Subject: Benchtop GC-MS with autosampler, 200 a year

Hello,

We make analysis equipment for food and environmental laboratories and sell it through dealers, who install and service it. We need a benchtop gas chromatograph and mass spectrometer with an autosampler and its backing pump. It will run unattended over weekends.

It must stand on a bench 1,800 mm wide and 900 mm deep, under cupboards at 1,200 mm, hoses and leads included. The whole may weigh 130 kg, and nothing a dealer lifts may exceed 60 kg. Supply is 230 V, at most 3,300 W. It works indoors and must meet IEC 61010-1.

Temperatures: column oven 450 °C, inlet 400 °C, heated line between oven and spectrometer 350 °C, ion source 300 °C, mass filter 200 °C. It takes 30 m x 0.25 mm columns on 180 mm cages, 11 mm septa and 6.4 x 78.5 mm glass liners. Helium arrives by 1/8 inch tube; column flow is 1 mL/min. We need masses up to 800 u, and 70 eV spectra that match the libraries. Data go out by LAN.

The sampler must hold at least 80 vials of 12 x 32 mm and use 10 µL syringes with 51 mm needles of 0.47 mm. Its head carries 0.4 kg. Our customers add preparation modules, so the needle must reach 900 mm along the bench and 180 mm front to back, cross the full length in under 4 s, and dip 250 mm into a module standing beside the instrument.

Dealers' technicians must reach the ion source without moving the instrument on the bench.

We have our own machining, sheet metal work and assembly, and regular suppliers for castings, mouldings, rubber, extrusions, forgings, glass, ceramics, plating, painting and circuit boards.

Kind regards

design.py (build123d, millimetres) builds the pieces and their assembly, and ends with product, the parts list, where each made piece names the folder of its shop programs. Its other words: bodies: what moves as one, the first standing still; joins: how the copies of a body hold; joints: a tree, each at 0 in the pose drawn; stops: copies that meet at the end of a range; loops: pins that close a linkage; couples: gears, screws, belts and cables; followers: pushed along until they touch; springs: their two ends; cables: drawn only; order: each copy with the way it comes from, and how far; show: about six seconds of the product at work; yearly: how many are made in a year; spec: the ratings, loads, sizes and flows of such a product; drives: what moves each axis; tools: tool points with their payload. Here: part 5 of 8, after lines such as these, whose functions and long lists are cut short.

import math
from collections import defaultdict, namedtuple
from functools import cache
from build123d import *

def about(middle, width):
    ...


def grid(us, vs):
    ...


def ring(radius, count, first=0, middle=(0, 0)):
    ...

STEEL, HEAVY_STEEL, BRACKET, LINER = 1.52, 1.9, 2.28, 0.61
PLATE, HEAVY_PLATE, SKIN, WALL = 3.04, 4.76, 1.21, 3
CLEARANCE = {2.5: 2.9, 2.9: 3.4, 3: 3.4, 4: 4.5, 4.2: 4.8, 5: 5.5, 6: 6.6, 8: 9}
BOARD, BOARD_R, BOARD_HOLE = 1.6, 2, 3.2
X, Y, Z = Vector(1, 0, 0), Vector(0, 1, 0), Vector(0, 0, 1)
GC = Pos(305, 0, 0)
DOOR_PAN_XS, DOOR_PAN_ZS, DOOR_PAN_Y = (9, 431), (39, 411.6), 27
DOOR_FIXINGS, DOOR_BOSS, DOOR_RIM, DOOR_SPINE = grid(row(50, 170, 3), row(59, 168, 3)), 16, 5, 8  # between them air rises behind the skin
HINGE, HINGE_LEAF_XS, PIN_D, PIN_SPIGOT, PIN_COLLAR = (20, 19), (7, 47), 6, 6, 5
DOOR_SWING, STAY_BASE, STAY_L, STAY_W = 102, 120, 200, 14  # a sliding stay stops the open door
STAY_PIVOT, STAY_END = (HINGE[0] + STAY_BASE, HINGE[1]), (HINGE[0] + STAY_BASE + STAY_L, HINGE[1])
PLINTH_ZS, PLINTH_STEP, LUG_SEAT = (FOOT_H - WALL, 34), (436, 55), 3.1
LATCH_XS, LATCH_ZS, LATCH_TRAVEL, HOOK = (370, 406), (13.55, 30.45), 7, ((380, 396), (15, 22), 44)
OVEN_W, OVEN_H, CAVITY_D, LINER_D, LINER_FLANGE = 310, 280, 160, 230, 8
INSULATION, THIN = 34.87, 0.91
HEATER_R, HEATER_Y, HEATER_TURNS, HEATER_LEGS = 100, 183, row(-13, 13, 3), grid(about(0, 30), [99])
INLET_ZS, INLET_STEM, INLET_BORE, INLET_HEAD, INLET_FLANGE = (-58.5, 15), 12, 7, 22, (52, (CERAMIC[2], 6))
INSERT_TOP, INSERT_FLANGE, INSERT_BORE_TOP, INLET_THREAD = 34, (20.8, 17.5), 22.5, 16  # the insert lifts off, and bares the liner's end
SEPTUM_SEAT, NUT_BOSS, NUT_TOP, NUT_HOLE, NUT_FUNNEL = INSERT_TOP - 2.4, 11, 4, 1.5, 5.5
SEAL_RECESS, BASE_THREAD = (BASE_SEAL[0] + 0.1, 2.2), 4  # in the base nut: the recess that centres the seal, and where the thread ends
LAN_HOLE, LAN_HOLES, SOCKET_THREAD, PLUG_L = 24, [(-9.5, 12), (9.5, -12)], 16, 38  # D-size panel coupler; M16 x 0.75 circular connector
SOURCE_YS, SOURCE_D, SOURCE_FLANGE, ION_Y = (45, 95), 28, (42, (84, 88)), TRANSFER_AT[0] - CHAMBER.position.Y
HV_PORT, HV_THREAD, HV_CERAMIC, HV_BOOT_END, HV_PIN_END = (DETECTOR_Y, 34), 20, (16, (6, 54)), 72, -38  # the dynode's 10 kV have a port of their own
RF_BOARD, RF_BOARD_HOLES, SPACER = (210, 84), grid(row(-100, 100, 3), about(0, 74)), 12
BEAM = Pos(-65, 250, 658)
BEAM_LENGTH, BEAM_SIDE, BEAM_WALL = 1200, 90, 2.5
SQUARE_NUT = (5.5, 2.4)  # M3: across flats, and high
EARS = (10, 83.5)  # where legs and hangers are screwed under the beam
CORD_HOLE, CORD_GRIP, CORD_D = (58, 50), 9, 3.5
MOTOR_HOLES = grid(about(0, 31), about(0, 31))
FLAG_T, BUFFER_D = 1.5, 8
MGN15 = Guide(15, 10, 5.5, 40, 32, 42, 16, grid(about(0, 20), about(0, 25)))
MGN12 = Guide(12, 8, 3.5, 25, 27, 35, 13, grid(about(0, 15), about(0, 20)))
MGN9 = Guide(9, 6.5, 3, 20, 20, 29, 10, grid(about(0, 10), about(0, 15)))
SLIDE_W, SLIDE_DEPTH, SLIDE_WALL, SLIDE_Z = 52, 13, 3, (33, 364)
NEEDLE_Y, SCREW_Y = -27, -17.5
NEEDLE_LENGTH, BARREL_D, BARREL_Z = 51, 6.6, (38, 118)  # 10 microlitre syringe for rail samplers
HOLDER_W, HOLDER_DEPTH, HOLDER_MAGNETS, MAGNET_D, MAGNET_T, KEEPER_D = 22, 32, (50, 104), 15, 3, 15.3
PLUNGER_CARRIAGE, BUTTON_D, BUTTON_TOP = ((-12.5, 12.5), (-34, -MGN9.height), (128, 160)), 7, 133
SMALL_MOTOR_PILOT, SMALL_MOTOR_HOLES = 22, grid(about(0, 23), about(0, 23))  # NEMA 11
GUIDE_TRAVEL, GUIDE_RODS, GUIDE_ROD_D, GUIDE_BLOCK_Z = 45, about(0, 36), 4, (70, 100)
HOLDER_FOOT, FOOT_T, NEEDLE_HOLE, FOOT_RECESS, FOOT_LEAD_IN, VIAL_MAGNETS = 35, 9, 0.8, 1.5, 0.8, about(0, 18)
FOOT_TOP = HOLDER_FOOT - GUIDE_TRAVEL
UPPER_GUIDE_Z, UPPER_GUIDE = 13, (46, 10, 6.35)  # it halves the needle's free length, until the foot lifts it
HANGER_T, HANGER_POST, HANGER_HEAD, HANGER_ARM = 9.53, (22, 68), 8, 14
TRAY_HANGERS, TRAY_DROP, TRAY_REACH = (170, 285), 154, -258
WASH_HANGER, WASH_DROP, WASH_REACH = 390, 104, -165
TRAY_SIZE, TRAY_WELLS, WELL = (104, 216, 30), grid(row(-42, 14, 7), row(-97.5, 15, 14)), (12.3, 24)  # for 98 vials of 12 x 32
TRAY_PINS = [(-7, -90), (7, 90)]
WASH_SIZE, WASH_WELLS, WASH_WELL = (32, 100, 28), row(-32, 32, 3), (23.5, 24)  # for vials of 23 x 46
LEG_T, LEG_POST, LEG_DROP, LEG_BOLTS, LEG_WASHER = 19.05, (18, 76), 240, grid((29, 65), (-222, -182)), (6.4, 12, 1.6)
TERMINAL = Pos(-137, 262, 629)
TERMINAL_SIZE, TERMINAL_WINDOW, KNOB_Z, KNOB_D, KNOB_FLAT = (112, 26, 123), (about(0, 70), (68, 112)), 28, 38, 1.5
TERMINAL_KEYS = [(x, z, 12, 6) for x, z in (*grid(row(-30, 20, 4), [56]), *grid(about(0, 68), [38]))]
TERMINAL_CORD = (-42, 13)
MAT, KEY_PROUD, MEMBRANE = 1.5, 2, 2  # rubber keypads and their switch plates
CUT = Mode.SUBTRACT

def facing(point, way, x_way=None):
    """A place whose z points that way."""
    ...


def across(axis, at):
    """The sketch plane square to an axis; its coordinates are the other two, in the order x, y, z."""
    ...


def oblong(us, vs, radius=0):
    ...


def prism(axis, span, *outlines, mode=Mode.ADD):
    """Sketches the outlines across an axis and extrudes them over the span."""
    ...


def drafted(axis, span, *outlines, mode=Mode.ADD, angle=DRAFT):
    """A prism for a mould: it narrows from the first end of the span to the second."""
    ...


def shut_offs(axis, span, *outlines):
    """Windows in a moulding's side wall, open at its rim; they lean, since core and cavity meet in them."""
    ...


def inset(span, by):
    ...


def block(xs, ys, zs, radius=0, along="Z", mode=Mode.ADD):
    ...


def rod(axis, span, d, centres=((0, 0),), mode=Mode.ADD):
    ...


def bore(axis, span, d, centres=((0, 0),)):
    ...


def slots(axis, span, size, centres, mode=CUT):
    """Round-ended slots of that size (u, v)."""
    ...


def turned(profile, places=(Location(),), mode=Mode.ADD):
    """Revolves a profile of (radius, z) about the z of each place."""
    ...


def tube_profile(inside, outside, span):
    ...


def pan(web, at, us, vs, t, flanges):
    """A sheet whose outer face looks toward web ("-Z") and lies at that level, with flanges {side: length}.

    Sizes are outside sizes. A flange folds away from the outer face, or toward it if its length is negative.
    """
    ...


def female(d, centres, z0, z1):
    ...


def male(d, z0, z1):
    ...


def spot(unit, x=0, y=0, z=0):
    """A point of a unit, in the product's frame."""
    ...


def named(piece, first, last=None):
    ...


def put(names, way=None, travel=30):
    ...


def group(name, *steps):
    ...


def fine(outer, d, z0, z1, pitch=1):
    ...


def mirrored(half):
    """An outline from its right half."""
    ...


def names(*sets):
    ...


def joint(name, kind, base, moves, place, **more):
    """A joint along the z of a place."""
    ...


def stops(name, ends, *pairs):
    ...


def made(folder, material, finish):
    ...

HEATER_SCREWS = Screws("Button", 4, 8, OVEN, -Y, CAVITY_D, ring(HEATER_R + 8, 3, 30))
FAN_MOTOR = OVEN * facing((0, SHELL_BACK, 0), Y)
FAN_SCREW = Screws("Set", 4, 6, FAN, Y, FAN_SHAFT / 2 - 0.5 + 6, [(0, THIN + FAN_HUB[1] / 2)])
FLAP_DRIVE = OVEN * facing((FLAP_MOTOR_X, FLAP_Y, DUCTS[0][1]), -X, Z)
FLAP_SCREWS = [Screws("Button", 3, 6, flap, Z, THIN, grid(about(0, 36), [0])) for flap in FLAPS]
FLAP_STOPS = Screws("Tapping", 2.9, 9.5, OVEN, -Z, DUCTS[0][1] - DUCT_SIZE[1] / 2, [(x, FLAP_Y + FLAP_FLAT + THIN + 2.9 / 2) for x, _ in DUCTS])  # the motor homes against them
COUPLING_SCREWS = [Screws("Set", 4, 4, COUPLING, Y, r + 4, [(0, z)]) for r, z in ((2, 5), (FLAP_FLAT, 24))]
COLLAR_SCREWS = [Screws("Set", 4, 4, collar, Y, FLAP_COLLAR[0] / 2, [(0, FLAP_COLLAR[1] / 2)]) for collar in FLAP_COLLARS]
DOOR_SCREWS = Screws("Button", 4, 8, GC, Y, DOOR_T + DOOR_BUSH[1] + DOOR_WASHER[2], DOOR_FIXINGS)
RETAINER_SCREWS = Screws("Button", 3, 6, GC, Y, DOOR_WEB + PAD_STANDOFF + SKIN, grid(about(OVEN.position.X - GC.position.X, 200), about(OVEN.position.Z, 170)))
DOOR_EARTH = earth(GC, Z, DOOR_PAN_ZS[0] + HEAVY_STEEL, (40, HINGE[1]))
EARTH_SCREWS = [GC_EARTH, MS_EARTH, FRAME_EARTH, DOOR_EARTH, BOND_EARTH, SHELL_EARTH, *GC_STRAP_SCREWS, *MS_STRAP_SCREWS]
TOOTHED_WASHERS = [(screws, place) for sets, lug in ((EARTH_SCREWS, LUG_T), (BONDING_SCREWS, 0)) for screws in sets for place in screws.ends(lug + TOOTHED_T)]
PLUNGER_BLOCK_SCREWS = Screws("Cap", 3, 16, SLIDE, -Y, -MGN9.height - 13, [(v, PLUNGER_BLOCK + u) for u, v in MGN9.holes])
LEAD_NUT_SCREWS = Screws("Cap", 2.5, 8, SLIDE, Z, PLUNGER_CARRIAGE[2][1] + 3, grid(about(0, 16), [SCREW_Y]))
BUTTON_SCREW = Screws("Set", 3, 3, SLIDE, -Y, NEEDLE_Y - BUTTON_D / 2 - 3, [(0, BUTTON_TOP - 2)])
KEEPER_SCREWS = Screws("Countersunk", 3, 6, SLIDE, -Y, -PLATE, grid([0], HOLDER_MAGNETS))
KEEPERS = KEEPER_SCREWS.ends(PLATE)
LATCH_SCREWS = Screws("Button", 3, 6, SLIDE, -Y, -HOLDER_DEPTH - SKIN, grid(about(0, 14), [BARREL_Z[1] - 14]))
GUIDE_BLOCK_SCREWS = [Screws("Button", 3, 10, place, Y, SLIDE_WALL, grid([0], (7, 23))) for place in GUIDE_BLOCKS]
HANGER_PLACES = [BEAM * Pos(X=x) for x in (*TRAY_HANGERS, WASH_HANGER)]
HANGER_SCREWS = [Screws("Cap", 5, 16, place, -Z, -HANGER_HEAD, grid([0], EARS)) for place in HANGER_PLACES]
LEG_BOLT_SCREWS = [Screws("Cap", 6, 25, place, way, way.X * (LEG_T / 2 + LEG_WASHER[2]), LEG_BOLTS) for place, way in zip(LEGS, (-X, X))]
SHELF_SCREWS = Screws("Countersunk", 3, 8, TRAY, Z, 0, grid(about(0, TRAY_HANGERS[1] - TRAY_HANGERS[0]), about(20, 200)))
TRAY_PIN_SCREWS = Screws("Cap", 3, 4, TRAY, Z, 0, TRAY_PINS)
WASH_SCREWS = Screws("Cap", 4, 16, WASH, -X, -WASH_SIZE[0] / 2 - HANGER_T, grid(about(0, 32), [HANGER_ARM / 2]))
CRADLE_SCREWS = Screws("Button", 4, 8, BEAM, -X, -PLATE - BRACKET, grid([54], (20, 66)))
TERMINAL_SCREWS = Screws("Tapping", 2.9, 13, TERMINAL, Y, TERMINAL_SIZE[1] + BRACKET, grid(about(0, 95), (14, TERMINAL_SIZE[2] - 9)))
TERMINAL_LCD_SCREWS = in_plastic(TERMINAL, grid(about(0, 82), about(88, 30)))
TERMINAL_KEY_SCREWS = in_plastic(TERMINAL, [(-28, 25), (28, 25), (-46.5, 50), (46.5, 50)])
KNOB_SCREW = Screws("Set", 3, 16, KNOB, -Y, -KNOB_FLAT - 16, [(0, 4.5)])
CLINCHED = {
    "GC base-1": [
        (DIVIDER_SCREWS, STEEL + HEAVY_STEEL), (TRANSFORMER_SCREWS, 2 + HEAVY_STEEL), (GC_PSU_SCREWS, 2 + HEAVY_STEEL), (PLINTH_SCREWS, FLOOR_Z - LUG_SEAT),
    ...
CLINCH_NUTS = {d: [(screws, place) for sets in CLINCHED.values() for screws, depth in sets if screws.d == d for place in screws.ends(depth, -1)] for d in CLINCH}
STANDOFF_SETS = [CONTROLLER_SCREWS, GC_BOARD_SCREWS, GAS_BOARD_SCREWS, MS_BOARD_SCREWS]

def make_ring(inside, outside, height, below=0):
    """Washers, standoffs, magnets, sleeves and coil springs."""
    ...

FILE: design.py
def make_plunger_carriage():
    xs, ys, zs = PLUNGER_CARRIAGE
    flag = about(GUIDE_RODS[1], FLAG_T)
    with BuildPart() as carriage:
        block(xs, ys, zs, 1)
        prism("Z", (zs[0], zs[0] + 8), [(xs[1] - 2, ys[1] - 8), (xs[1], ys[1] - 8), (xs[1], ys[1] - 3, 2.5), (flag[1], ys[1] - 3), (flag[1], -4), (flag[0], -4), (flag[0], ys[1], 2.5), (xs[1] - 2, ys[1])])
        bore("Z", zs, 6.2, [(0, SCREW_Y)])
        bore("Z", (zs[0], BUTTON_TOP), BUTTON_D + 0.2, [(0, NEEDLE_Y)])
        PLUNGER_BLOCK_SCREWS.counterbore(12)
        LEAD_NUT_SCREWS.tap_blind()
        bore("Y", (ys[0], NEEDLE_Y), 3, BUTTON_SCREW.centres)
    return carriage.part


def make_syringe_holder():
    zs = (HOLDER_FOOT, BARREL_Z[1])
    with BuildPart() as holder:
        block(about(0, HOLDER_W), (-HOLDER_DEPTH, 0), zs, 2, "Y")
        block(about(0, BARREL_D + 0.1), (-HOLDER_DEPTH, NEEDLE_Y + BARREL_D / 2), zs, mode=CUT)
        block(about(0, HOLDER_W), (-HOLDER_DEPTH, NEEDLE_Y + UPPER_GUIDE[1] / 2 + 0.5), (HOLDER_FOOT, HOLDER_FOOT + UPPER_GUIDE[2] + 0.65), mode=CUT)  # room for the upper guide
        bore("Y", (-PLATE - MAGNET_T, 0), KEEPER_D + 0.2, KEEPER_SCREWS.centres)  # the magnets are sunk, so that their keepers locate the holder
        LATCH_SCREWS.tap_blind()
    return holder.part


@cache
def make_keeper():
    with BuildPart() as keeper:
        rod("Z", (0, PLATE), KEEPER_D)
        KEEPER_SCREWS.clear(KEEPERS[0])
    return keeper.part


def make_syringe_latch():
    top, front = BARREL_Z[1] + 2, -HOLDER_DEPTH - SKIN
    with BuildPart() as latch:
        pan("-Y", front, about(0, HOLDER_W), (BARREL_Z[1] - 19, top + SKIN), SKIN, {"+Z": 14})
        slots("Z", (top, top + SKIN), (2, 20), [(0, NEEDLE_Y + 9)])
        LATCH_SCREWS.clear()
    return latch.part


def make_syringe():
    low, high = BARREL_Z
    with BuildPart() as syringe:
        turned([(0, low - NEEDLE_LENGTH), (0.24, low - NEEDLE_LENGTH + 1), (0.24, low), (BARREL_D / 2, low), (BARREL_D / 2, high), (0, high)])
        slots("Z", (high, high + 2), (14, 7), [(0, 0)], Mode.ADD)
        bore("Z", (low + 4, high + 2), 0.9)
    return syringe.part


def make_plunger():
    with BuildPart() as plunger:
        rod("Z", (BARREL_Z[0] + 4.5, BUTTON_TOP), 0.8)
        rod("Z", (BUTTON_TOP - 4, BUTTON_TOP), BUTTON_D)
    return plunger.part


@cache
def make_guide_block():
    height = GUIDE_BLOCK_Z[1] - GUIDE_BLOCK_Z[0]
    with BuildPart() as guide:
        block(about(0, 9.4), (NEEDLE_Y - 5, 0), (0, height), 1, "X")
        bore("Z", (0, height), GUIDE_ROD_D + 0.1, grid([0], (SCREW_Y, NEEDLE_Y)))
        GUIDE_BLOCK_SCREWS[0].tap_blind()
    return guide.part


@cache
def make_guide_rod(seat):
    r, groove = GUIDE_ROD_D / 2, GUIDE_BLOCK_Z[1] - seat
    with BuildPart() as guide:
        turned([(0, -5.5), (1.2, -5.5), (1.5, -5.2), (1.5, -1.1), (1.1, -1.1), (1.1, 0), (r, 0), (r, groove), (1.6, groove), (1.6, groove + 0.7), (r, groove + 0.7), (r, groove + 3.7), (r - 0.3, groove + 4), (0, groove + 4)])
    return guide.part


@cache
def make_e_clip():
    with BuildPart() as clip:
        turned(tube_profile(3.2, 7, (0, 0.6)))
        block((0, 4), about(0, 2.7), (0, 0.6), mode=CUT)
    return clip.part


def make_guide_spring():
    return make_ring(4.6, 5.6, GUIDE_BLOCK_Z[0] - FOOT_TOP)


def make_needle_guide():
    zs, seat = (-FOOT_T, 0), NUT_BOSS / 2 + 0.2
    with BuildPart() as foot:
        prism("Z", zs, mirrored([(23, 15, 4), (23, 4, 4), (8, -8, 4)]))
        bore("Z", zs, 3, grid(GUIDE_RODS, [SCREW_Y - NEEDLE_Y]))
        funnel = [(NEEDLE_HOLE / 2, -2), (NEEDLE_HOLE / 2 + 2, 0), (0, 0)]
        turned([(0, -FOOT_T), (seat + FOOT_LEAD_IN, -FOOT_T), (seat, FOOT_LEAD_IN - FOOT_T), (seat, FOOT_RECESS - FOOT_T), (NEEDLE_HOLE / 2, FOOT_RECESS - FOOT_T), *funnel], mode=CUT)  # its recess centres on the septum nut
        bore("Z", (-FOOT_T, 2 - FOOT_T), 4.1, grid(VIAL_MAGNETS, [0]))  # magnets that carry a large vial by its steel cap
    return foot.part


def make_upper_guide():
    length, width, t = UPPER_GUIDE
    floor = BARREL_Z[0] - HOLDER_FOOT - 0.2
    with BuildPart() as guide:
        block(about(0, length), about(0, width), (0, t), 3)
        bore("Z", (0, t), 3, grid(GUIDE_RODS, [0]))
        turned([(0, 0), (NEEDLE_HOLE / 2, 0), (NEEDLE_HOLE / 2, floor - 1.6), (2, floor), (3.5, floor), (3.5, t), (0, t)], mode=CUT)  # a funnel, and room for the barrel's end
    return guide.part


# ---- Sampler: legs, hanging modules and terminal


def hanger(t, post, drop, reach=None):
    """A post with two ears under the beam, and an arm that reaches forward."""
    (front, rear), neck = post, -HANGER_HEAD
    foot = [(reach, -drop, 3), (reach, HANGER_ARM - drop, 2), (front, HANGER_ARM - drop, 8)] if reach else [(front, -drop, 4)]
    prism("X", about(0, t), [(2, 0), (BEAM_SIDE, 0), (BEAM_SIDE, neck, 1), (rear, neck, 2), (rear, -drop, 4), *foot, (front, neck, 2), (2, neck, 1)])
    HANGER_SCREWS[0].hole(CLEARANCE[5])
    if reach:
        bore("Z", (-drop, HANGER_ARM - drop), CLEARANCE[5], [(0, EARS[0])])  # for the key


@cache
def make_leg():
    with BuildPart() as leg:
        hanger(LEG_T, LEG_POST, LEG_DROP)
        LEG_BOLT_SCREWS[0].clear()
    return leg.part


@cache
def make_tray_hanger():
    with BuildPart() as part:
        hanger(HANGER_T, HANGER_POST, TRAY_DROP, TRAY_REACH)
        SHELF_SCREWS.tap_blind(HANGER_PLACES[0])
    return part.part


def make_wash_hanger():
    with BuildPart() as part:
        hanger(HANGER_T, HANGER_POST, WASH_DROP, WASH_REACH)
        WASH_SCREWS.clear(HANGER_PLACES[2])
    return part.part


def make_tray_shelf():
    with BuildPart() as shelf:
        block(about(0, TRAY_HANGERS[1] - TRAY_HANGERS[0] + 13), (-112, 162), (-BRACKET, 0), 5)
        SHELF_SCREWS.clear()
        TRAY_PIN_SCREWS.clinch()
    return shelf.part


def make_vial_tray():
    width, length, height = TRAY_SIZE
    with BuildPart() as tray:
        block(about(0, width), about(0, length), (0, height), 3)
        bore("Z", (height - WELL[1], height), WELL[0], TRAY_WELLS)
        bore("Z", (0, 3.5), 5.8, TRAY_PINS)
    return tray.part


def make_wash_station():
    width, length, height = WASH_SIZE
    with BuildPart() as station:
        block(about(0, width), about(0, length), (0, height), 3)
        bore("Z", (height - WASH_WELL[1], height), WASH_WELL[0], grid([0], WASH_WELLS))
        WASH_SCREWS.tap_blind()
    return station.part


@cache
def make_vial(d, height, cap):
    r, neck = d / 2, cap / 2
    with BuildPart() as vial:
        turned([(0, 0), (r, 0, 1), (r, height - 10, 1), (neck - 1, height - 7), (neck - 1, height - 5), (neck, height - 5), (neck, height), (1.5, height), (1.5, height - 10), (r - 1, height - 12), (r - 1, 1), (0, 1)])
    return vial.part

def make_terminal_cradle():
    width, depth, height = TERMINAL_SIZE
    cap = BEAM.position.X - PLATE - TERMINAL.position.X
    with BuildPart() as cradle:
        pan("+Y", depth + BRACKET, (-width / 2, cap), (-2 * BRACKET, height - 1), BRACKET, {"-Z": depth + 8, "+X": -26})
        TERMINAL_SCREWS.clear()
        CRADLE_SCREWS.clear(TERMINAL)
        bore("Z", (-2 * BRACKET, 0), CORD_GRIP, [TERMINAL_CORD])
    return cradle.part


@cache
def make_lead_bush(size):
    with BuildPart() as bush:
        slots("Z", (-SLIDE_WALL, 0), size, [(0, 0)], Mode.ADD)
        slots("Z", (0, 1), [side + 1 for side in size], [(0, 0)], Mode.ADD)
        slots("Z", (-SLIDE_WALL, 1), [side - 1.6 for side in size], [(0, 0)])
    return bush.part


def terminal_skin(wall=0):
    width, depth, height = TERMINAL_SIZE
    with BuildPart() as skin:
        drafted("Y", (depth, wall), oblong(inset(about(0, width), wall), inset((0, height), wall), 7 - wall))
        fillet(skin.faces().sort_by(Axis.Y)[0].edges(), 3.5 - wall)
    return skin.part


def terminal_notch():
    """The cord's way out."""
    depth, (x, y) = TERMINAL_SIZE[1], TERMINAL_CORD
    return shut_offs("Y", (depth, y - 2), oblong(about(x, 5.2), about(0, 10)))


def make_terminal_case():
    depth = TERMINAL_SIZE[1]
    with BuildPart() as case:
        add(terminal_skin())
        add(terminal_skin(WALL), mode=CUT)
        TERMINAL_SCREWS.bosses(BRACKET, BRACKET + depth - WALL + 1)
        for screws in (TERMINAL_LCD_SCREWS, TERMINAL_KEY_SCREWS):
            screws.bosses(BOARD, 10.5)
        prism("Y", (0, WALL), oblong(*TERMINAL_WINDOW, 2), mode=CUT)
        key_holes(TERMINAL_KEYS)
        bore("Y", (0, WALL), 9, [(0, KNOB_Z)])
        add(terminal_notch(), mode=CUT)
    return case.part


def key_holes(keys):
    prism("Y", (0, WALL), *[oblong(about(x, w + 0.8), about(z, h + 0.8), 1.9) for x, z, w, h in keys], mode=CUT)


def key_mat(xs, zs, keys, shaft=None):
    """A rubber sheet behind a panel, whose keys stand through it."""
    with BuildPart() as mat:
        block(xs, (WALL, WALL + MAT), zs, 2, "Y")
        with BuildSketch(across("Y", WALL)):
            for x, z, w, h in keys:
                with Locations((x, z)):
                    RectangleRounded(w, h, 1.5)
        extrude(amount=WALL + KEY_PROUD, taper=3)
        if shaft:
            bore("Y", (WALL, WALL + MAT), 12, [shaft])
    return mat.part


def switch_plate(xs, zs, screws):
    """The switches behind a rubber keypad; cups reach over the bosses that it is screwed to."""
    block(xs, (WALL + MAT, WALL + MAT + MEMBRANE), zs, 2, "Y")
    screws.cut(tube_profile(0, 9, (MAT - 9.5, 0)), mode=Mode.ADD)
    screws.cut(tube_profile(0, 6.8, (-9.5, -BOARD)))
    screws.clear()


def lcd_module(window, screws):
    """A glass in its frame behind the window, on a board that is screwed to bosses."""
    level, (us, vs) = WALL + 9.5 - BOARD, zip(*screws.centres)
    with BuildPart() as lcd:
        block((min(us) - 3.5, max(us) + 3.5), (level, level + BOARD), (min(vs) - 3.5, max(vs) + 3.5), 1, "Y")
        block((window[0][0] - 1, window[0][1] + 1), (WALL, level), (window[1][0] - 1, window[1][1] + 1))
        screws.clear()
    return lcd.part


def make_terminal_keys():
    return key_mat(about(0, 84), (32, 62), TERMINAL_KEYS, (0, KNOB_Z))


def make_terminal_switches():
    with BuildPart() as plate:
        block(about(0, 66), (WALL + MAT, WALL + MAT + MEMBRANE), (20, 28))
        switch_plate(about(0, 102), (27, 62), TERMINAL_KEY_SCREWS)
        block(about(0, 14), (WALL + MAT + MEMBRANE, 14), about(KNOB_Z, 14))
        rod("Y", (-8, WALL + MAT), 6, [(0, KNOB_Z)])
        block(about(0, 6), (-8, -1), (KNOB_Z - 3, KNOB_Z - KNOB_FLAT), mode=CUT)  # flat for the set screw
    return plate.part


def make_terminal_knob():
    r = KNOB_D / 2
    with BuildPart() as knob:
        turned([(3.15, 0.8), (r, 0.8), (r - 1, 9, 2), (r - 7, 10), (r - 7, 9.4), (r - 8, 9.4), (r - 8, 11, 1), (0, 11), (0, 8), (3.15, 8)])
        bore("Z", (0.8, 11), 3, ring(r + 0.4, 18))
        KNOB_SCREW.clear()
        KNOB_SCREW.cut(tube_profile(0, 4, (-4, 2)))  # seat of the insert
    return knob.part


@cache
def make_flat_nut(d, flats, height):
    with BuildPart() as nut:
        prism("Z", (0, height), ring(flats / math.sqrt(3), 6))
        bore("Z", (0, height), d)
    return nut.part


# ==== The product


CABINET_GREY, FASCIA_GREY, FASCIA_WHITE = "#c2c3c2 paint", "#c6c5bf plastic", "#d9d9d6 plastic"
HOUSING, SMOKED = "PC-ABS V0", "#12191b clear"
OVEN_MOTOR = "long-shaft oven fan motor 230 V 40 W, 1400 rpm"
BUTT_HINGE = "stainless butt hinge 100 x 33"
SOCKET_THREADS, PLUG_THREADS = fine(True, SOCKET_THREAD, 0, -10, 0.75) + fine(True, SOCKET_THREAD, 2, 10, 0.75), fine(False, SOCKET_THREAD, 3, 10, 0.75)

VANE_PUMP = "rotary vane pump 2.5 m3/h, 230 V 180 W, with mist filter and KF16 inlet"

SAMPLER_GREY = "#cfd1d6 paint"
LONG_STEPPER, SHORT_STEPPER = "stepper motor NEMA 17 x 40, 1.5 A, 0.42 N m", "stepper motor NEMA 17 x 34, 1.2 A, 0.28 N m"
SCREW_STEPPER = "stepper motor NEMA 11 x 32, 0.67 A, 0.06 N m, with lead screw 5 x 4 and nut"
IDLER, SYRINGE = "idler pulley GT2, 20 teeth, on two ball bearings", "syringe 10 microlitre, needle 0.47 x 51"

PIECES = {
    "GC base": made("gc_base", "steel DC01", CABINET_GREY),
    "Foot": {"bought": "FOOT 20x6"},
    "Oven frame": made("oven_frame", "stainless steel 304", "stainless steel"),
    "Divider": made("divider", "galvanised steel DX51D", "zinc steel"),
    "GC deck": made("gc_deck", "galvanised steel DX51D", "zinc steel"),
    "GC left panel": made("gc_left_panel", "steel DC01", CABINET_GREY),
    "GC right panel": made("gc_right_panel", "steel DC01", CABINET_GREY),
    "Clinch nut M3": {"bought": "CLINCH M3"},
    "Clinch nut M4": {"bought": "CLINCH M4"},
    "Clinch nut M5": {"bought": "CLINCH M5"},
    "GC rear panel": made("gc_rear_panel", "steel DC01", CABINET_GREY),
    "Leg bracket": made("leg_bracket", "steel DC01", "zinc steel"),
    "Side rail": made("side_rail", "steel DC01", "zinc steel"),
    "Rear cover": made("rear_cover", "aluminium 5052-H32", CABINET_GREY),
    "Bay cover": made("bay_cover", "aluminium 5052-H32", CABINET_GREY),
    "Detector cover": made("detector_cover", "aluminium 5052-H32", "#b9b8b2 paint"),
    "Inlet cover": made("inlet_cover", "PBT-GF30 V0", "#2a2d30 plastic"),
    "Fan cover": made("fan_cover", HOUSING, "#e8eaee plastic"),
    "Inlet fan": {"bought": "fan 50 x 15, 24 V 1.5 W", "material": "PBT-GF30", "finish": "black plastic", "grams": 28},
    "Sampler supply": {"bought": "power supply in a case, 230 V to 36 V 4 A, with switch and fuse", "finish": "#c9ccd2 paint", "grams": 950},
    "GC plinth": made("gc_plinth", HOUSING, FASCIA_WHITE),
    "Door latch": made("door_latch", "PA12", "#2a2d30 paint"),
    "Latch bracket": made("latch_bracket", "steel DC01", "zinc steel"),
    "Latch spring": made("latch_spring", "stainless steel 304", "stainless steel"),
    "Mains switch": {"bought": "latching push button, 250 V 3 A, M12", "finish": "#a9aaa6 plastic", "grams": 14, "threads": male(12, 0, -9)},
    "Switch nut": {"bought": "panel nut M12x1.5", "finish": "steel", "grams": 2, "threads": female(12, [(0, 0)], 0, 3)},
    "Bezel": made("bezel", HOUSING, FASCIA_GREY),
    "Insert": {"bought": "INSERT M5x9.5"},
    "Display window": made("display_window", "resin", "#12191b plastic"),
    "Display lens": made("display_lens", "acrylic", SMOKED),
    "GC display": {"bought": "serial vacuum fluorescent display, 4 lines, 5 V", "finish": "#123033 plastic", "grams": 110},
    "GC keys": made("gc_keys", "silicone", "#8e9399 rubber"),
    "GC switches": {"bought": "membrane switch plate, 48 keys, serial", "finish": "green", "grams": 160},
    "Door panel": made("door_panel", HOUSING, "#b7bec0 paint"),
    "Door insert": {"bought": "INSERT M4x4"},
    "Door bush": {"bought": "insulating shoulder washer 4.3 x 6 x 12, to 220 C", "material": "PPS-GF40", "finish": "black plastic", "grams": 0.2},
    "Door washer": {"bought": "large washer ISO 7093, 4.3 x 12 x 1", "finish": "steel", "grams": 0.8},
    "Door pan": made("door_pan", "steel DC01", "#b7bec0 paint"),
    "Door stiffener": made("door_stiffener", "mild steel S235", "#b7bec0 paint"),
    "Stay link": made("stay_link", "steel DC01", "zinc steel"),
    "Stay pivot": made("stay_pivot", "brass C360", "brass"),
    "Stay pin": made("stay_pin", "brass C360", "brass"),
    "Door pad": {"bought": "microporous insulation pad quilted in glass cloth, 25.5 thick, cut to size, as squeezed", "finish": "#e6e2d4 paint", "grams": 650},
    "Pad standoff": {"bought": "STANDOFF M3x20", "material": "stainless steel 304"},
    "Pad retainer": made("pad_retainer", "stainless steel 304", "stainless steel"),
    "Lower leaf": made("lower_leaf", "steel DC01", "zinc steel"),
    "Upper leaf": made("upper_leaf", "steel DC01", "zinc steel"),
    "Hinge pin": made("hinge_pin", "brass C360", "brass"),
    "Door sensor": {"bought": "inductive proximity switch M8 x 50, range 3, 24 V", "finish": "steel", "grams": 14, "threads": fine(True, 8, 0, -42)},
    "Sensor nut": {"bought": "panel nut M8x1", "finish": "steel", "grams": 1, "threads": [{"male": False, "d": 8, "pitch": 1, "from": [0, 0, 0], "to": [0, 0, 2]}]},
    "Oven liner": made("oven_liner", "stainless steel 304", "stainless steel"),
    "Liner floor": made("liner_floor", "stainless steel 304", "stainless steel"),
    "Liner roof": made("liner_roof", "stainless steel 304", "stainless steel"),
    "Intake hood": made("intake_hood", "stainless steel 304", "stainless steel"),
    "Oven collar": {"bought": "calcium silicate board, 9.5 thick, to 1000 C, cut to size and rebated", "finish": "#e6e2d4 paint", "grams": 340},
    "Insulation wrap": {"bought": "mineral fibre insulation, 35 thick, cut and wrapped", "finish": "#e6e2d4 paint", "grams": 2700},
    "Insulation back": {"bought": "mineral fibre board, 35 thick, cut to size", "finish": "#e6e2d4 paint", "grams": 1050},
    "Oven shell": made("oven_shell", "galvanised steel DX51D", "zinc steel"),
    "Oven floor": made("oven_floor", "galvanised steel DX51D", "zinc steel"),
    "Shroud post": made("shroud_post", "stainless steel 303", "stainless steel"),
    "Shroud": made("shroud", "stainless steel 304", "stainless steel"),
    "Oven heater": {"bought": "ring heating element 230 V 1600 W, three turns, 3.8 W/cm2", "material": "stainless steel 304", "finish": "blackened steel", "grams": 620, "threads": female(4, [(x, -z) for x, z in HEATER_SCREWS.centres], CAVITY_D + THIN - HEATER_Y, CAVITY_D + THIN - HEATER_Y + 10)},
    "Fan motor": {"bought": OVEN_MOTOR, "finish": "#7c8186 paint", "grams": 2100},
    "Fan rotor": {"bought": OVEN_MOTOR, "finish": "steel", "grams": 750},
    "Impeller": made("impeller", "stainless steel 304", "stainless steel"),
    "Fan hub": made("fan_hub", "stainless steel 304", "stainless steel"),
    "Oven sensor": {"bought": "Pt100 probe 3 x 75, to 500 C", "finish": "steel", "grams": 18},
    "Oven cut-out": {"bought": "rod thermostat, thermal cut-out 470 C, 250 V 16 A", "finish": "steel", "grams": 30},
    "Duct": made("duct", "stainless steel 304", "stainless steel"),
    "Intake duct": made("intake_duct", "stainless steel 304", "stainless steel"),
    "Duct plate": made("duct_plate", "stainless steel 304", "stainless steel"),
    "Flap bush": {"bought": "flanged dry bush of graphite bronze 8 x 10 x 14, to 400 C", "material": "phosphor bronze", "finish": "brass", "grams": 5},
    "Flap collar": {"bought": "shaft collar DIN 705 A 8", "finish": "stainless steel", "grams": 9, "threads": [{"male": False, "d": 4, "pitch": 0.7, "from": [0, 8, 4], "to": [0, 4, 4]}]},
    "Flap shaft": made("flap_shaft", "stainless steel 303", "stainless steel"),
    "Flap": made("flap", "stainless steel 304", "stainless steel"),
    "Flap bracket": made("flap_bracket", "steel DC01", "zinc steel"),
    "Flap coupling": {"bought": "Oldham coupling 5 to 8, 0.8 N m, for 1 of offset", "finish": "aluminium", "grams": 13, "threads": [{"male": False, "d": 4, "pitch": 0.7, "from": [0, 8, z], "to": [0, r, z]} for r, z in ((2.5, 5), (4, 24))]},
    "Column peg": made("column_peg", "stainless steel 303", "stainless steel"),
    "Column": {"bought": "fused silica capillary column 30 m x 0.25 on a wire cage", "material": "glass", "finish": "#c48a25 paint", "grams": 45},
    "Inlet body": {**made("inlet_body", "stainless steel 316", "stainless steel"), "threads": fine(True, INLET_HEAD, 10, INLET_ZS[1] - 0.6) + fine(True, INLET_STEM, INLET_ZS[0] + 2, INLET_ZS[0] + 9)},
    "Inlet insert": {**made("inlet_insert", "stainless steel 316", "stainless steel"), "threads": fine(True, INLET_THREAD, INSERT_TOP - 8, INSERT_TOP - 3)},
    "Insert pin": {"bought": "ISO2338 2x6", "material": "stainless steel 303"},
    "Insert nut": {**made("insert_nut", "stainless steel 303", "stainless steel"), "threads": fine(False, INLET_HEAD, -2.5, -8)},
    "Septum nut": {**made("septum_nut", "brass C360", "brass"), "threads": fine(False, INLET_THREAD, -2.5, -8)},
    "Base nut": {**made("base_nut", "stainless steel 303", "stainless steel"), "threads": fine(False, INLET_STEM, -BASE_THREAD, -12)},
    "Septum": {"bought": "pre-pierced high-temperature septum 11 mm, to 400 C", "material": "silicone", "finish": "#b5402a rubber", "grams": 0.3},
    "Glass liner": {"bought": "glass inlet liner 6.4 x 78.5", "material": "glass", "finish": "clear", "grams": 3.5},
    "Liner seal": {"bought": "graphite inlet liner ring 6.4 x 10 x 1.2, to 450 C, as squeezed", "finish": "black paint", "grams": 0.1},
    "Base seal": {"bought": "gold-plated inlet base seal, with a cross groove and a cone for the ferrule", "finish": "brass", "grams": 1.5},
    "Column ferrule": {"bought": "conical graphite ferrule, bore 0.5, as squeezed", "finish": "black paint", "grams": 0.03},
    "Column nut": {"bought": "stainless column nut M5, 8 across flats", "finish": "stainless steel", "grams": 3, "threads": male(5, 0, -6)},
    "Inlet cup": {"bought": "insulating cup for a split inlet, stainless, lined with fibre", "finish": "stainless steel", "grams": 35},
    "Ceramic spacer": {"bought": "steatite spacer 3.2 x 8 x 4", "finish": "white plastic", "grams": 0.45},
    "Inlet block": made("inlet_block", "mild steel S235", "nickel"),
    "Inlet heater": {"bought": "cartridge heater 5 x 38, 42 V 60 W, with Pt100 and thermal fuse", "finish": "steel", "grams": 5},
    "Manifold": made("manifold", "aluminium 6061-T6", "black anodised"),
    "Port seal": {"bought": "ORING 3x1.5", "material": "rubber FKM"},
    "Gas valve": {"bought": "electronic back-pressure controller 24 V 2 W: proportional gas valve with its sensor, 0 to 7 bar", "finish": "brass", "grams": 85},
    "Flow valve": {"bought": "electronic flow controller 24 V 2 W: proportional gas valve with its flow sensor, to 200 mL/min", "finish": "brass", "grams": 85},
    "Split trap": {"bought": "charcoal split vent trap on a foot, with compression fittings 1/16 inch", "finish": "stainless steel", "grams": 25},
    "Tube fitting": {"bought": "compression fitting 1/8 inch to M5 with seal", "finish": "brass", "grams": 5, "threads": male(5, 0, -5)},
    "Capillary fitting": {"bought": "compression fitting 1/16 inch to M5 with seal", "finish": "brass", "grams": 5, "threads": male(5, 0, -5)},
    "Gas board": made("gas_board", "FR4", "green"),
    "GC board": made("gc_board", "FR4", "green"),
    "Standoff": {"bought": "STANDOFF M3x8"},
    "Transformer": {"bought": "mains transformer 230 V to 42 V, 300 VA, with thermal fuse", "finish": "#4b4f52 paint", "grams": 4600},
    "Power supply": {"bought": "switching power supply 230 V to 24 V 8.5 A", "finish": "aluminium", "grams": 720},
    "Heater relay": {"bought": "solid-state relay, two channels, 24 to 280 V 25 A, 24 V input", "finish": "black plastic", "grams": 130},
    "Contactor": {"bought": "contactor, 2 poles, 250 V 25 A, coil 230 V 4 VA", "finish": "#8b8e92 plastic", "grams": 190},
    "Fuse block": {"bought": "fuse block with two fuses 5 x 20, T2A", "finish": "black plastic", "grams": 30},
    "Mains inlet": {"bought": "IEC C20 mains inlet with filter and 12.5 A fuse, 250 V", "finish": "black plastic", "grams": 95},
    "Earth lug": {"bought": "ring terminal M4", "finish": "brass", "grams": 0.4},
    "Toothed washer": {"bought": "serrated lock washer DIN 6798 A 4.3, as squeezed", "finish": "steel", "grams": 0.15},
    "LAN socket": {"bought": "RJ45 panel coupler, D size", "finish": "black plastic", "grams": 20},
    "Heater socket": {"bought": "circular panel socket M16, 4 poles, 5 A", "finish": "steel", "grams": 12, "threads": SOCKET_THREADS},
    "Heater plug": {"bought": "circular cable plug M16, 4 poles, 5 A", "finish": "steel", "grams": 22, "threads": PLUG_THREADS},
    "Remote socket": {"bought": "circular panel socket M16, 3 poles, 5 A", "finish": "steel", "grams": 12, "threads": SOCKET_THREADS},
    "Remote plug": {"bought": "circular cable plug M16, 3 poles, 5 A", "finish": "steel", "grams": 22, "threads": PLUG_THREADS},
    "Pump outlet": {"bought": "panel outlet IEC 60320 sheet F, 250 V 10 A", "finish": "black plastic", "grams": 15},
    "Pump plug": {"bought": "cord plug IEC 60320 sheet E, 250 V 10 A", "finish": "black plastic", "grams": 30},
    "Socket nut": {"bought": "panel nut M16x0.75", "finish": "steel", "grams": 2, "threads": fine(False, SOCKET_THREAD, 0, 3, 0.75)},
    "Grommet": {"bought": "rubber grommet for a hole of 28", "material": "rubber", "finish": "black rubber", "grams": 3},
    "Cable bush": {"bought": "push-in cable bush for a hole of 14", "material": "PA6", "finish": "black plastic", "grams": 0.5},
    "MS base": made("ms_base", "steel DC01", CABINET_GREY),
    "MS front wall": made("ms_front_wall", "steel DC01", "#25261f paint"),
    "MS rear panel": made("ms_rear_panel", "steel DC01", CABINET_GREY),
    "MS deck": made("ms_deck", "galvanised steel DX51D", "zinc steel"),
    "MS divider": made("ms_divider", "galvanised steel DX51D", "zinc steel"),
    "Lower cover": made("lower_cover", "steel DC01", CABINET_GREY),
    "Upper cover": made("upper_cover", "steel DC01", CABINET_GREY),
    "Analyser cover": made("analyser_cover", "steel DC01", CABINET_GREY),
    "Cover stud": {"bought": "self-clinching keyhole stud for a hole of 5.4 and a panel of 1.6", "finish": "stainless steel", "grams": 0.6},
    "Analyser hatch": made("analyser_hatch", "steel DC01", CABINET_GREY),
    "MS plinth": made("ms_plinth", HOUSING, FASCIA_WHITE),
    "Fascia": made("fascia", HOUSING, FASCIA_GREY),
    "Pod": made("pod", HOUSING, "#d3d2cf plastic"),
    "Pod display": {"bought": "serial vacuum fluorescent display, 2 lines, with key inputs, 5 V", "finish": "#17292a plastic", "grams": 70},
    "Pod keys": made("pod_keys", "silicone", "#4c5058 rubber"),
    "Pod switches": {"bought": "membrane switch plate, 6 keys", "finish": "green", "grams": 18},
    "Hood": made("hood", HOUSING, "#c9c8bf plastic"),
    "Hood pane": made("hood_pane", "acrylic", SMOKED),
    "Grille": made("grille", HOUSING, "#cfcfca plastic"),
    "Grille magnet": {"bought": "MAGNET 8x3"},
    "Air filter": made("air_filter", "foam", "#352a30 foam"),
    "Turbo fan": {"bought": "fan 92 x 25, 24 V 3 W", "material": "PBT-GF30", "finish": "black plastic", "grams": 110},
    "Chamber": made("chamber", "aluminium 6061-T6", "aluminium"),
    "Side seal": {"bought": "O-ring 265 x 2.6, as squeezed", "material": "rubber FKM", "finish": "black rubber", "grams": 8},
    "Side plate": made("side_plate", "aluminium 6061-T6", "aluminium"),
    "Thumbscrew": {"bought": "knurled thumbscrew DIN 464 M5x20", "finish": "steel", "grams": 15, "threads": male(5, 0, -20)},
    "Plate hinge": {"bought": BUTT_HINGE, "finish": "steel", "grams": 40},
    "Hinge leaf": {"bought": BUTT_HINGE, "finish": "steel", "grams": 25},
    "View glass": {"bought": "borosilicate sight glass 48 x 6", "material": "glass", "finish": "clear", "grams": 24},
    "View seal": {"bought": "ORING 43x2.5", "material": "rubber FKM"},
    "View ring": made("view_ring", "aluminium 5052-H32", "black anodised"),
    "Turbo pump": {"bought": "turbomolecular pump DN63 ISO-K, 70 L/s, 24 V 100 W", "finish": "stainless steel", "grams": 2600},
    "Turbo seal": {"bought": "centring ring DN63 ISO-K with FKM O-ring and outer ring, as squeezed", "finish": "aluminium", "grams": 30},
    "Turbo claw": {"bought": "claw for DN63 ISO-K on a base plate, M8", "finish": "aluminium", "grams": 14},
    "Claw washer": {"bought": "ISO7089 M8"},
    "Vent valve": {"bought": "vent valve M8 with seal", "finish": "steel", "grams": 11, "threads": male(8, 0, -10)},
    "Calibrant valve": {"bought": "calibrant solenoid valve with vial, 24 V 3 W, M8 with seal", "finish": "brass", "grams": 90, "threads": male(8, 0, -10)},
    "Vacuum gauge": {"bought": "ionisation vacuum gauge 24 V, M12 with seal", "finish": "steel", "grams": 180, "threads": male(12, 0, -10)},
    "Feedthrough": {"bought": "ceramic vacuum feedthrough, 10 pins, 3 kV, M12 with seal", "finish": "white plastic", "grams": 20, "threads": male(12, 0, -10)},
    "High-voltage feedthrough": {"bought": "ceramic vacuum feedthrough, 1 pin, 15 kV, M20 with seal", "finish": "white plastic", "grams": 95, "threads": male(HV_THREAD, 0, -10)},
    "High-voltage boot": {"bought": "push-on high-voltage plug in a silicone boot, 15 kV", "material": "silicone", "finish": "#b5402a rubber", "grams": 12},
    "Multiplier feedthrough": {"bought": "coaxial vacuum feedthrough SHV, 5 kV, M12 with seal, with its shrouded plug", "finish": "steel", "grams": 45, "threads": male(12, 0, -10)},
    "Signal feedthrough": {"bought": "coaxial vacuum feedthrough SMB, M12 with seal", "finish": "steel", "grams": 20, "threads": male(12, 0, -10)},
    "Transfer flange": made("transfer_flange", "stainless steel 304", "stainless steel"),
    "Transfer tube": made("transfer_tube", "stainless steel 304", "stainless steel"),
    "Transfer core": made("transfer_core", "copper", "copper"),
    "Column union": {"bought": "compression union, tube 6 to capillary 0.5, with graphite ferrule", "finish": "stainless steel", "grams": 15},
    "Transfer seal": {"bought": "ORING 20.5x2", "material": "rubber FKM"},
    "Transfer heater": {"bought": "heater sleeve 12.7 x 19 x 74, 42 V 60 W, with Pt100 and thermal fuse", "finish": "stainless steel", "grams": 70, "threads": [{"male": False, "d": 3, "pitch": 0.5, "from": [0, 9.5, 30], "to": [0, 6.4, 30]}]},
    "Transfer jacket": {"bought": "mineral fibre pipe section 19 x 44 in glass cloth, cut to length", "finish": "#e6e2d4 paint", "grams": 8},
    "Radiator": made("radiator", "aluminium 6063-T6", "aluminium"),
    "Radiator spacer": {"bought": "steatite spacer 4.3 x 9 x 8", "finish": "white plastic", "grams": 1},
    "Quad plunger": {"bought": "spring plunger M4 with a ceramic ball, 10 N, to 250 C, as pressed in", "finish": "stainless steel", "grams": 0.7, "threads": male(4, 1.5, 10)},
    "Quad stop": {"bought": "alumina screw M4 x 10", "finish": "white plastic", "grams": 0.7, "threads": male(4, 0, -10)},
    "Quad heater": {"bought": "ceramic plate heater 24 V 30 W with Pt100 and thermal fuse", "finish": "white plastic", "grams": 28},
    "Quadrupole": {"bought": "one-piece quartz quadrupole 25 x 200, gold-coated", "material": "glass", "finish": "brass", "grams": 150},
    "Source body": made("source_body", "stainless steel 316", "stainless steel"),
    "Repeller": {**made("repeller", "stainless steel 316", "stainless steel"), "threads": male(3, SOURCE_YS[0] - 4, SOURCE_YS[0] + 1)},
    "Repeller insulator": {"bought": "ceramic bush 3.1 x 11.9 x 5", "finish": "white plastic", "grams": 2},
    "Repeller nut": {"bought": "ISO4032 M3"},
    "Drawout plate": made("drawout_plate", "stainless steel 316", "stainless steel"),
    "Lens": made("lens", "stainless steel 316", "stainless steel"),
    "Entrance lens": made("entrance_lens", "stainless steel 316", "stainless steel"),
    "Lens bush": {"bought": "ceramic bush 2.7 x 5 x 13", "finish": "white plastic", "grams": 0.6},
    "Lens lug": {"bought": "nickel ring terminal M2.5", "finish": "steel", "grams": 0.1},
    "Lens spacer": {"bought": "ceramic spacer 8 x 11.9 x 3", "finish": "white plastic", "grams": 0.7},
    "Lens insulator": {"bought": "ceramic lens insulator 12 x 15.9 x 21", "finish": "white plastic", "grams": 7},
    "Source heater": {"bought": "ring heater 24 V 30 W with Pt100 and thermal fuse", "finish": "steel", "grams": 24},
    "Filament": {"bought": "rhenium filament on a ceramic holder", "finish": "white plastic", "grams": 3},
    "Magnet yoke": made("magnet_yoke", "steel DC01", "nickel"),
    "Source magnet": {"bought": "samarium-cobalt magnet 15 x 5", "finish": "steel", "grams": 7},
    "Detector": {"bought": "off-axis dynode and electron multiplier on a bracket", "finish": "steel", "grams": 120},
    "Board spacer": {"bought": "hexagon spacer M3 x 12, male and female", "finish": "brass", "grams": 2, "threads": male(3, 0, -5) + female(3, [(0, 0)], SPACER, SPACER - 7)},
    "RF board": made("rf_board", "FR4", "green"),
    "MS board": made("ms_board", "FR4", "green"),
    "Turbo driver": {"bought": "turbo pump controller 24 V 110 W", "finish": "#4b4f52 paint", "grams": 700},
    "High-voltage supply": {"bought": "mass spectrometer supply module 24 V to -10 kV, -3 kV, -70 V and a programmed pair to 200 V", "finish": "aluminium", "grams": 480},
    "Toroid": {"bought": "toroidal transformer 230 V to 2 x 18 V, 160 VA, with thermal fuse and potted centre", "finish": "copper", "grams": 1700},
    "Drip tray": made("drip_tray", "stainless steel 304", "stainless steel"),
    "Pump case": {"bought": VANE_PUMP, "finish": "#737c82 paint", "grams": 3300},
    "Pump sight glass": {"bought": VANE_PUMP, "finish": "#211c10 plastic", "grams": 10},
    "Pump rating plate": {"bought": VANE_PUMP, "finish": "aluminium", "grams": 10},
    "Pump housing": {"bought": VANE_PUMP, "finish": "#1f4a78 paint", "grams": 2600},
    "Pump motor": {"bought": VANE_PUMP, "finish": "#737c82 paint", "grams": 4300},
    "Pump foot": {"bought": VANE_PUMP, "finish": "black rubber", "grams": 500},
    "Filter head": {"bought": VANE_PUMP, "finish": "#2c5c8c paint", "grams": 260},
    "Filter bowl": {"bought": VANE_PUMP, "material": "PC", "finish": "clear", "grams": 110},
    "Filter element": {"bought": VANE_PUMP, "finish": "#55362e paint", "grams": 50},
    "Pump inlet": {"bought": VANE_PUMP, "finish": "stainless steel", "grams": 520},
    "Pump clamp": {"bought": VANE_PUMP, "finish": "black plastic", "grams": 40},
    "Exhaust stem": {"bought": VANE_PUMP, "finish": "black plastic", "grams": 25},
    "Long stepper": {"bought": LONG_STEPPER, "finish": "black paint", "grams": 230, "threads": female(3, MOTOR_HOLES, 0, -6)},
    "Short stepper": {"bought": SHORT_STEPPER, "finish": "black paint", "grams": 170, "threads": female(3, MOTOR_HOLES, 0, -6)},
    "Long stepper rotor": {"bought": LONG_STEPPER, "finish": "steel", "grams": 70},
    "Short stepper rotor": {"bought": SHORT_STEPPER, "finish": "steel", "grams": 55},
    "Pulley": {"bought": "toothed pulley GT2, 20 teeth, bore 5", "finish": "aluminium", "grams": 6, "threads": [{"male": False, "d": 3, "pitch": 0.5, "from": [0, 8, 3.5], "to": [0, 2.5, 3.5]}]},
    "Idler": {"bought": IDLER, "finish": "aluminium", "grams": 4},
    "Idler hub": {"bought": IDLER, "finish": "steel", "grams": 2},
    "Idler washer": {"bought": "ISO7089 M5"},
    "Idler nut": {"bought": "ISO7040 M5"},
    "X belt": {"bought": "toothed belt GT2 x 6, 2340 long", "material": "rubber", "finish": "black rubber", "grams": 24},
    "Y belt": {"bought": "toothed belt GT2 x 6, 728 long", "material": "rubber", "finish": "black rubber", "grams": 8},
    "Z belt": {"bought": "toothed belt GT2 x 6, 850 long", "material": "rubber", "finish": "black rubber", "grams": 9},
    "X rail": {"bought": "linear guide MGN15", "finish": "steel", "grams": 1090},
    "Rail nut": {"bought": "square nut M3, 5.5 x 2.4", "finish": "zinc steel", "grams": 0.4, "threads": female(3, [(0, 0)], 0, SQUARE_NUT[1])},
    "Y rail": {"bought": "linear guide MGN12", "finish": "steel", "grams": 185},
    "Z rail": {"bought": "linear guide MGN9", "finish": "steel", "grams": 140},
    "Plunger rail": {"bought": "linear guide MGN9", "finish": "steel", "grams": 34},
    "X block": {"bought": "linear guide MGN15", "finish": "steel", "grams": 59, "threads": female(3, MGN15.holes, MGN15.height, MGN15.height - 4.5)},
    "Y block": {"bought": "linear guide MGN12", "finish": "steel", "grams": 34, "threads": female(3, MGN12.holes, MGN12.height, MGN12.height - 4.5)},
    "Z block": {"bought": "linear guide MGN9", "finish": "steel", "grams": 16, "threads": female(3, MGN9.holes, MGN9.height, MGN9.height - 4.5)},
    "Plunger block": {"bought": "linear guide MGN9", "finish": "steel", "grams": 16, "threads": female(3, MGN9.holes, MGN9.height, MGN9.height - 4.5)},
    "Tall buffer": {"bought": "rubber buffer 8 x 13 with M3 stud", "finish": "black rubber", "grams": 1, "threads": male(3, 0, -3)},
    "Short buffer": {"bought": "rubber buffer 8 x 9 with M3 stud", "finish": "black rubber", "grams": 1, "threads": male(3, 0, -3)},
    "Home sensor": {"bought": "fork light barrier 5 V, gap 3", "finish": "black plastic", "grams": 1},
    "Contact sensor": {"bought": "reflective light barrier 5 V", "finish": "black plastic", "grams": 1},
    "Beam": made("beam", "aluminium 6063-T6", SAMPLER_GREY),
    "Left end cap": made("left_end_cap", "aluminium 5052-H32", SAMPLER_GREY),
    "Right end cap": made("right_end_cap", "aluminium 5052-H32", SAMPLER_GREY),
    "Beam back": made("beam_back", "aluminium 5052-H32", SAMPLER_GREY),
    "Controller board": made("controller_board", "FR4", "green"),
    "Supply jack": {"bought": "JACK 5.5x2.1"},
    "Serial socket": {"bought": "D-sub socket, 9 poles", "finish": "steel", "grams": 6},
    "Umbilical socket": {"bought": "circular panel socket M16, 19 poles, 3 A", "finish": "steel", "grams": 14, "threads": SOCKET_THREADS},
    "Umbilical plug": {"bought": "circular cable plug M16, 19 poles, 3 A", "finish": "steel", "grams": 24, "threads": PLUG_THREADS},
    "Jack nut": {"bought": "panel nut M8x1", "finish": "steel", "grams": 1, "threads": [{"male": False, "d": 8, "pitch": 1, "from": [0, 0, 0], "to": [0, 0, 2]}]},
    "Gland": {"bought": "GLAND M12"},
    "Gland nut": {"bought": "panel nut M12x1.5", "finish": "steel", "grams": 2, "threads": female(12, [(0, 0)], 0, 3)},
    "X motor bracket": made("x_motor_bracket", "steel DC01", "zinc steel"),
    "X idler bracket": made("x_idler_bracket", "steel DC01", "zinc steel"),
    "Idler spacer": made("idler_spacer", "aluminium 6061-T6", "aluminium"),
    "X carriage": made("x_carriage", "aluminium 6063-T6", "aluminium"),
    "Belt clamp": made("belt_clamp", "steel DC01", "zinc steel"),
    "Y saddle": made("y_saddle", "aluminium 6061-T6", "aluminium"),
    "Arm": made("arm", "aluminium 6063-T6", SAMPLER_GREY),
    "Arm end": made("arm_end", "steel DC01", "zinc steel"),
    "Tail cover": made("tail_cover", "PA12", SAMPLER_GREY),
    "Head board": made("head_board", "FR4", "green"),
    "Tower spine": made("tower_spine", "aluminium 6063-T6", SAMPLER_GREY),
    "Tower cover": made("tower_cover", "aluminium 5052-H32", SAMPLER_GREY),
    "Anchor sleeve": {"bought": "spacer sleeve 3.2 x 5 x 25", "finish": "brass", "grams": 2.5},
    "Tower pane": made("tower_pane", "acrylic", SMOKED),
    "Tower cap": made("tower_cap", "aluminium 5052-H32", SAMPLER_GREY),
    "Z motor mount": made("z_motor_mount", "aluminium 6061-T6", "aluminium"),
    "Motor washer": {"bought": "large washer ISO 7093, 3.2 x 9 x 0.8", "finish": "steel", "grams": 0.35},
    "Z saddle": made("z_saddle", "aluminium 6061-T6", "aluminium"),
    "Slide": made("slide", "aluminium 6063-T6", "black anodised"),
    "Slide board": made("slide_board", "FR4", "green"),
    "Board sleeve": {"bought": "spacer sleeve 2.7 x 5 x 4", "material": "PA6", "finish": "black plastic", "grams": 0.05},
    "Plunger motor": {"bought": SCREW_STEPPER, "finish": "black paint", "grams": 85, "threads": female(2.5, SMALL_MOTOR_HOLES, 0, -5)},
    "Lead screw": {"bought": SCREW_STEPPER, "finish": "steel", "grams": 40},
    "Lead nut": {"bought": SCREW_STEPPER, "material": "acetal (POM)", "finish": "black plastic", "grams": 1},
    "Plunger bracket": made("plunger_bracket", "steel DC01", "zinc steel"),
    "Plunger carriage": made("plunger_carriage", "aluminium 6061-T6", "aluminium"),
    "Syringe holder": made("syringe_holder", "aluminium 6061-T6", "black anodised"),
    "Holder magnet": {"bought": "MAGNET 15x3"},
    "Keeper": made("keeper", "steel DC01", "zinc steel"),
    "Syringe latch": made("syringe_latch", "stainless steel 304", "stainless steel"),
    "Syringe pad": {"bought": "FOOT 6x2"},
    "Syringe": {"bought": SYRINGE, "material": "glass", "finish": "clear", "grams": 9},
    "Plunger": {"bought": SYRINGE, "finish": "steel", "grams": 1.5},
    "Guide block": made("guide_block", "acetal (POM)", "black plastic"),
    "Guide rod": {**made("guide_rod", "stainless steel 303", "stainless steel"), "threads": male(3, -1.1, -5.5)},
    "Guide clip": {"bought": "DIN6799 3.2"},
    "Guide spring": made("guide_spring", "stainless steel 304", "stainless steel"),
    "Needle guide": made("needle_guide", "aluminium 6061-T6", "aluminium"),
    "Upper guide": made("upper_guide", "aluminium 6061-T6", "aluminium"),
    "Upper rod": {**made("upper_rod", "stainless steel 303", "stainless steel"), "threads": male(3, -1.1, -5.5)},
    "Vial magnet": {"bought": "MAGNET 4x2"},
    "Balance reel": {"bought": "constant-force spring reel 44 x 22, 11 N, 450 of steel cord", "finish": "steel", "grams": 70},
    "Leg": made("leg", "aluminium 6061-T6", SAMPLER_GREY),
    "Leg washer": {"bought": "ISO7089 M6"},
    "Tray hanger": made("tray_hanger", "aluminium 6061-T6", SAMPLER_GREY),
    "Wash hanger": made("wash_hanger", "aluminium 6061-T6", SAMPLER_GREY),
    "Tray shelf": made("tray_shelf", "aluminium 5052-H32", SAMPLER_GREY),
    "Vial tray": made("vial_tray", "acetal (POM)", "#d9d7c8 plastic"),
    "Wash station": made("wash_station", "aluminium 6061-T6", "aluminium"),
    "Sample vial": {"bought": "vial 2 mL, 12 x 32, with septum cap", "material": "glass", "finish": "clear", "grams": 4, "prop": True},
    "Wash vial": {"bought": "vial 10 mL, 23 x 46, with septum cap", "material": "glass", "finish": "clear", "grams": 20, "prop": True},
    "Terminal cradle": made("terminal_cradle", "aluminium 5052-H32", SAMPLER_GREY),
    "Cord grip": {"bought": "rubber cord grip grommet for a hole of 9 and a cord of 3.5", "material": "rubber", "finish": "#d8d2b4 rubber", "grams": 0.7},
    "Lead bush": {"bought": "push-in cable bush for a hole of 12", "material": "PA6", "finish": "black plastic", "grams": 0.2},
    "Slot bush": {"bought": "push-in cable bush for a slot of 14 x 6.35", "material": "PA6", "finish": "black plastic", "grams": 0.2},
    "Terminal case": made("terminal_case", HOUSING, "#e4e5e4 plastic"),
    "Terminal display": {"bought": "serial graphic LCD 128 x 64 with key inputs, 5 V", "finish": "#75715a plastic", "grams": 60},
    "Terminal keys": made("terminal_keys", "silicone", "#5d6166 rubber"),
    "Terminal switches": {"bought": "membrane switch plate, 6 keys and rotary encoder", "finish": "green", "grams": 20},
    "Terminal knob": made("terminal_knob", "PA12", "#f2f2ef paint"),
    "Knob insert": {"bought": "INSERT M3x4"},
    "Button screw M3x4": {"bought": "ISO7380 M3x4"},
    "Button screw M3x5": {"bought": "ISO7380 M3x5"},
    "Button screw M3x6": {"bought": "ISO7380 M3x6"},
    "Button screw M3x8": {"bought": "ISO7380 M3x8"},
    "Button screw M3x10": {"bought": "ISO7380 M3x10"},
    "Button screw M3x25": {"bought": "ISO7380 M3x25"},
    "Button screw M4x6": {"bought": "ISO7380 M4x6"},
    "Button screw M4x8": {"bought": "ISO7380 M4x8"},
    "Button screw M4x10": {"bought": "ISO7380 M4x10"},
    "Button screw M5x8": {"bought": "ISO7380 M5x8"},
    "Button screw M5x10": {"bought": "ISO7380 M5x10"},
    "Button screw M5x16": {"bought": "ISO7380 M5x16"},
    "Button screw M5x25": {"bought": "ISO7380 M5x25"},
    "Button screw M5x30": {"bought": "ISO7380 M5x30"},
    "Cap screw M2.5x5": {"bought": "ISO4762 M2.5x5"},
    "Cap screw M2.5x8": {"bought": "ISO4762 M2.5x8"},
    "Cap screw M2.5x12": {"bought": "ISO4762 M2.5x12"},
    "Cap screw M2.5x16": {"bought": "ISO4762 M2.5x16"},
    "Cap screw M3x4": {"bought": "ISO4762 M3x4"},
    "Cap screw M3x6": {"bought": "ISO4762 M3x6"},
    "Cap screw M3x8": {"bought": "ISO4762 M3x8"},
    "Cap screw M3x10": {"bought": "ISO4762 M3x10"},
    "Cap screw M3x16": {"bought": "ISO4762 M3x16"},
    "Cap screw M3x30": {"bought": "ISO4762 M3x30"},
    "Cap screw M4x8": {"bought": "ISO4762 M4x8"},
    "Cap screw M4x14": {"bought": "ISO4762 M4x14"},
    "Cap screw M4x16": {"bought": "ISO4762 M4x16"},
    "Cap screw M4x20": {"bought": "ISO4762 M4x20"},
    "Cap screw M4x50": {"bought": "ISO4762 M4x50"},
    "Cap screw M5x16": {"bought": "ISO4762 M5x16"},
    "Cap screw M6x25": {"bought": "ISO4762 M6x25"},
    "Cap screw M8x35": {"bought": "ISO4762 M8x35"},
    "Countersunk screw M3x6": {"bought": "ISO10642 M3x6"},
    "Countersunk screw M3x8": {"bought": "ISO10642 M3x8"},
    "Countersunk screw M4x12": {"bought": "ISO10642 M4x12"},
    "Countersunk screw M4x16": {"bought": "ISO10642 M4x16"},
    "Set screw M3x3": {"bought": "ISO4026 M3x3"},
    "Set screw M3x5": {"bought": "ISO4026 M3x5"},
    "Set screw M3x6": {"bought": "ISO4026 M3x6"},
    "Set screw M3x8": {"bought": "ISO4026 M3x8"},
    "Set screw M3x16": {"bought": "ISO4026 M3x16"},
    "Set screw M4x4": {"bought": "ISO4026 M4x4"},
    "Set screw M4x6": {"bought": "ISO4026 M4x6"},
    "Tapping screw 2.9x9.5": {"bought": "TAPPING 2.9x9.5"},
    "Tapping screw 2.9x13": {"bought": "TAPPING 2.9x13"},
    "Tapping screw 4.2x9.5": {"bought": "TAPPING 4.2x9.5"},
    "Tapping screw 4.2x13": {"bought": "TAPPING 4.2x13"},
}


def standoffs(screws):
    first = sum(len(s.names) for s in STANDOFF_SETS[: STANDOFF_SETS.index(screws)])
    return named("Standoff", first + 1, first + len(screws.names))


def clinch_nuts(screws):
    return [f"Clinch nut M{screws.d}-{k}" for k, (owner, _) in enumerate(CLINCH_NUTS[screws.d], 1) if owner is screws]


def clinch_steps(sheet):
    return [put(clinch_nuts(screws), -screws.way, 8) for screws, _ in CLINCHED[sheet]]


def steps(*sets):
    return [screws.step for screws in sets]


def toothed_washers(screws):
    return [f"Toothed washer-{k}" for k, (owner, _) in enumerate(TOOTHED_WASHERS, 1) if owner is screws]


def earthed(screw):
    return put(toothed_washers(screw), screw.way, 10), put(f"Earth lug-{EARTH_SCREWS.index(screw) + 1}", screw.way, 10), screw.step


def bonded(*sets):
    return [step for screws in sets for step in (put(toothed_washers(screws), screws.way, 10), screws.step)]


def copies(order):
    """All that those steps put."""
    return [name for step in order for name in (copies(step["steps"]) if "group" in step else step["put"]) if not name.startswith("@")]


DOOR_INSERTS, DOOR_BUSHES, DOOR_WASHERS = (named(piece, 1, len(DOOR_FIXINGS)) for piece in ("Door insert", "Door bush", "Door washer"))
DOOR_STEPS = [
    group("door frame", put("Door pan-1"), put(named("Door stiffener", 1, 2), Y)), put("@door frame"), *clinch_steps("Door pan-1"), put(named("Pad standoff", 1, 4), -Y), *earthed(DOOR_EARTH),
    put(DOOR_BUSHES, -Y), group("door skin", put("Door panel-1"), put(DOOR_INSERTS, Y)), put("@door skin", -Y), put(DOOR_WASHERS, Y), DOOR_SCREWS.step,
    put("Door pad-1", Y), put(named("Pad retainer", 1, 4), Y), RETAINER_SCREWS.step,
]
GC_BODIES = {
    "door": copies(DOOR_STEPS),
    "stay": ["Stay link-1", "Stay pin-1"],
    "latch": ["Door latch-1"],
    "fan": ["Fan rotor-1", "Fan hub-1", "Impeller-1", *FAN_SCREW.names],
    "flaps": ["Short stepper rotor-3", "Flap coupling-1", "Flap shaft-1", *named("Flap", 1, 2), *named("Flap collar", 1, 2), *names(*FLAP_SCREWS, *COUPLING_SCREWS, *COLLAR_SCREWS)],
}

GC_JOINTS = [
    joint("latch", "slide", "frame", "latch", GC * facing((sum(LATCH_XS) / 2, HINGE[1], LATCH_ZS[0]), -Z), range=[0, LATCH_TRAVEL]),
    joint("door", "hinge", "frame", "door", GC * facing((*HINGE, DOOR_PAN_ZS[0]), -Z), range=[0, DOOR_SWING], after={"latch": LATCH_TRAVEL}, holds_by=["Door latch-1", "Door pan-1"]),
    joint("stay", "hinge", "frame", "stay", GC * facing((*STAY_PIVOT, PLINTH_ZS[1]), -Z)),
    joint("fan", "hinge", "frame", "fan", FAN_MOTOR),
    joint("flaps", "hinge", "frame", "flaps", FLAP_DRIVE, range=[0, 90]),
]
GC_LOOPS = [{"between": ["door", "stay"], "type": "slot", "along": list(X), "at": spot(GC, *STAY_END, DOOR_PAN_ZS[0] + HEAVY_STEEL / 2), "axis": list(Z)}]
GC_STOPS = [
    *stops("latch", [0, LATCH_TRAVEL], *[["Door latch-1", "GC plinth-1"]] * 2),
    *stops("door", [0, DOOR_SWING], ["Door pad-1", "Oven collar-1"], ["Door pan-1", "Stay pin-1"]),
    *stops("flaps", [0], ["Flap-1", FLAP_STOPS.names[0]]),
]
GC_DRIVES = [
    {"joint": "fan", "by": ["Fan motor-1", "Fan rotor-1"], "rated": 0.25, "peak": 0.4, "speed": 8400},
    {"joint": "flaps", "by": ["Short stepper-3", "Short stepper rotor-3"], "rated": 0.2, "peak": 0.28, "speed": 60},
]
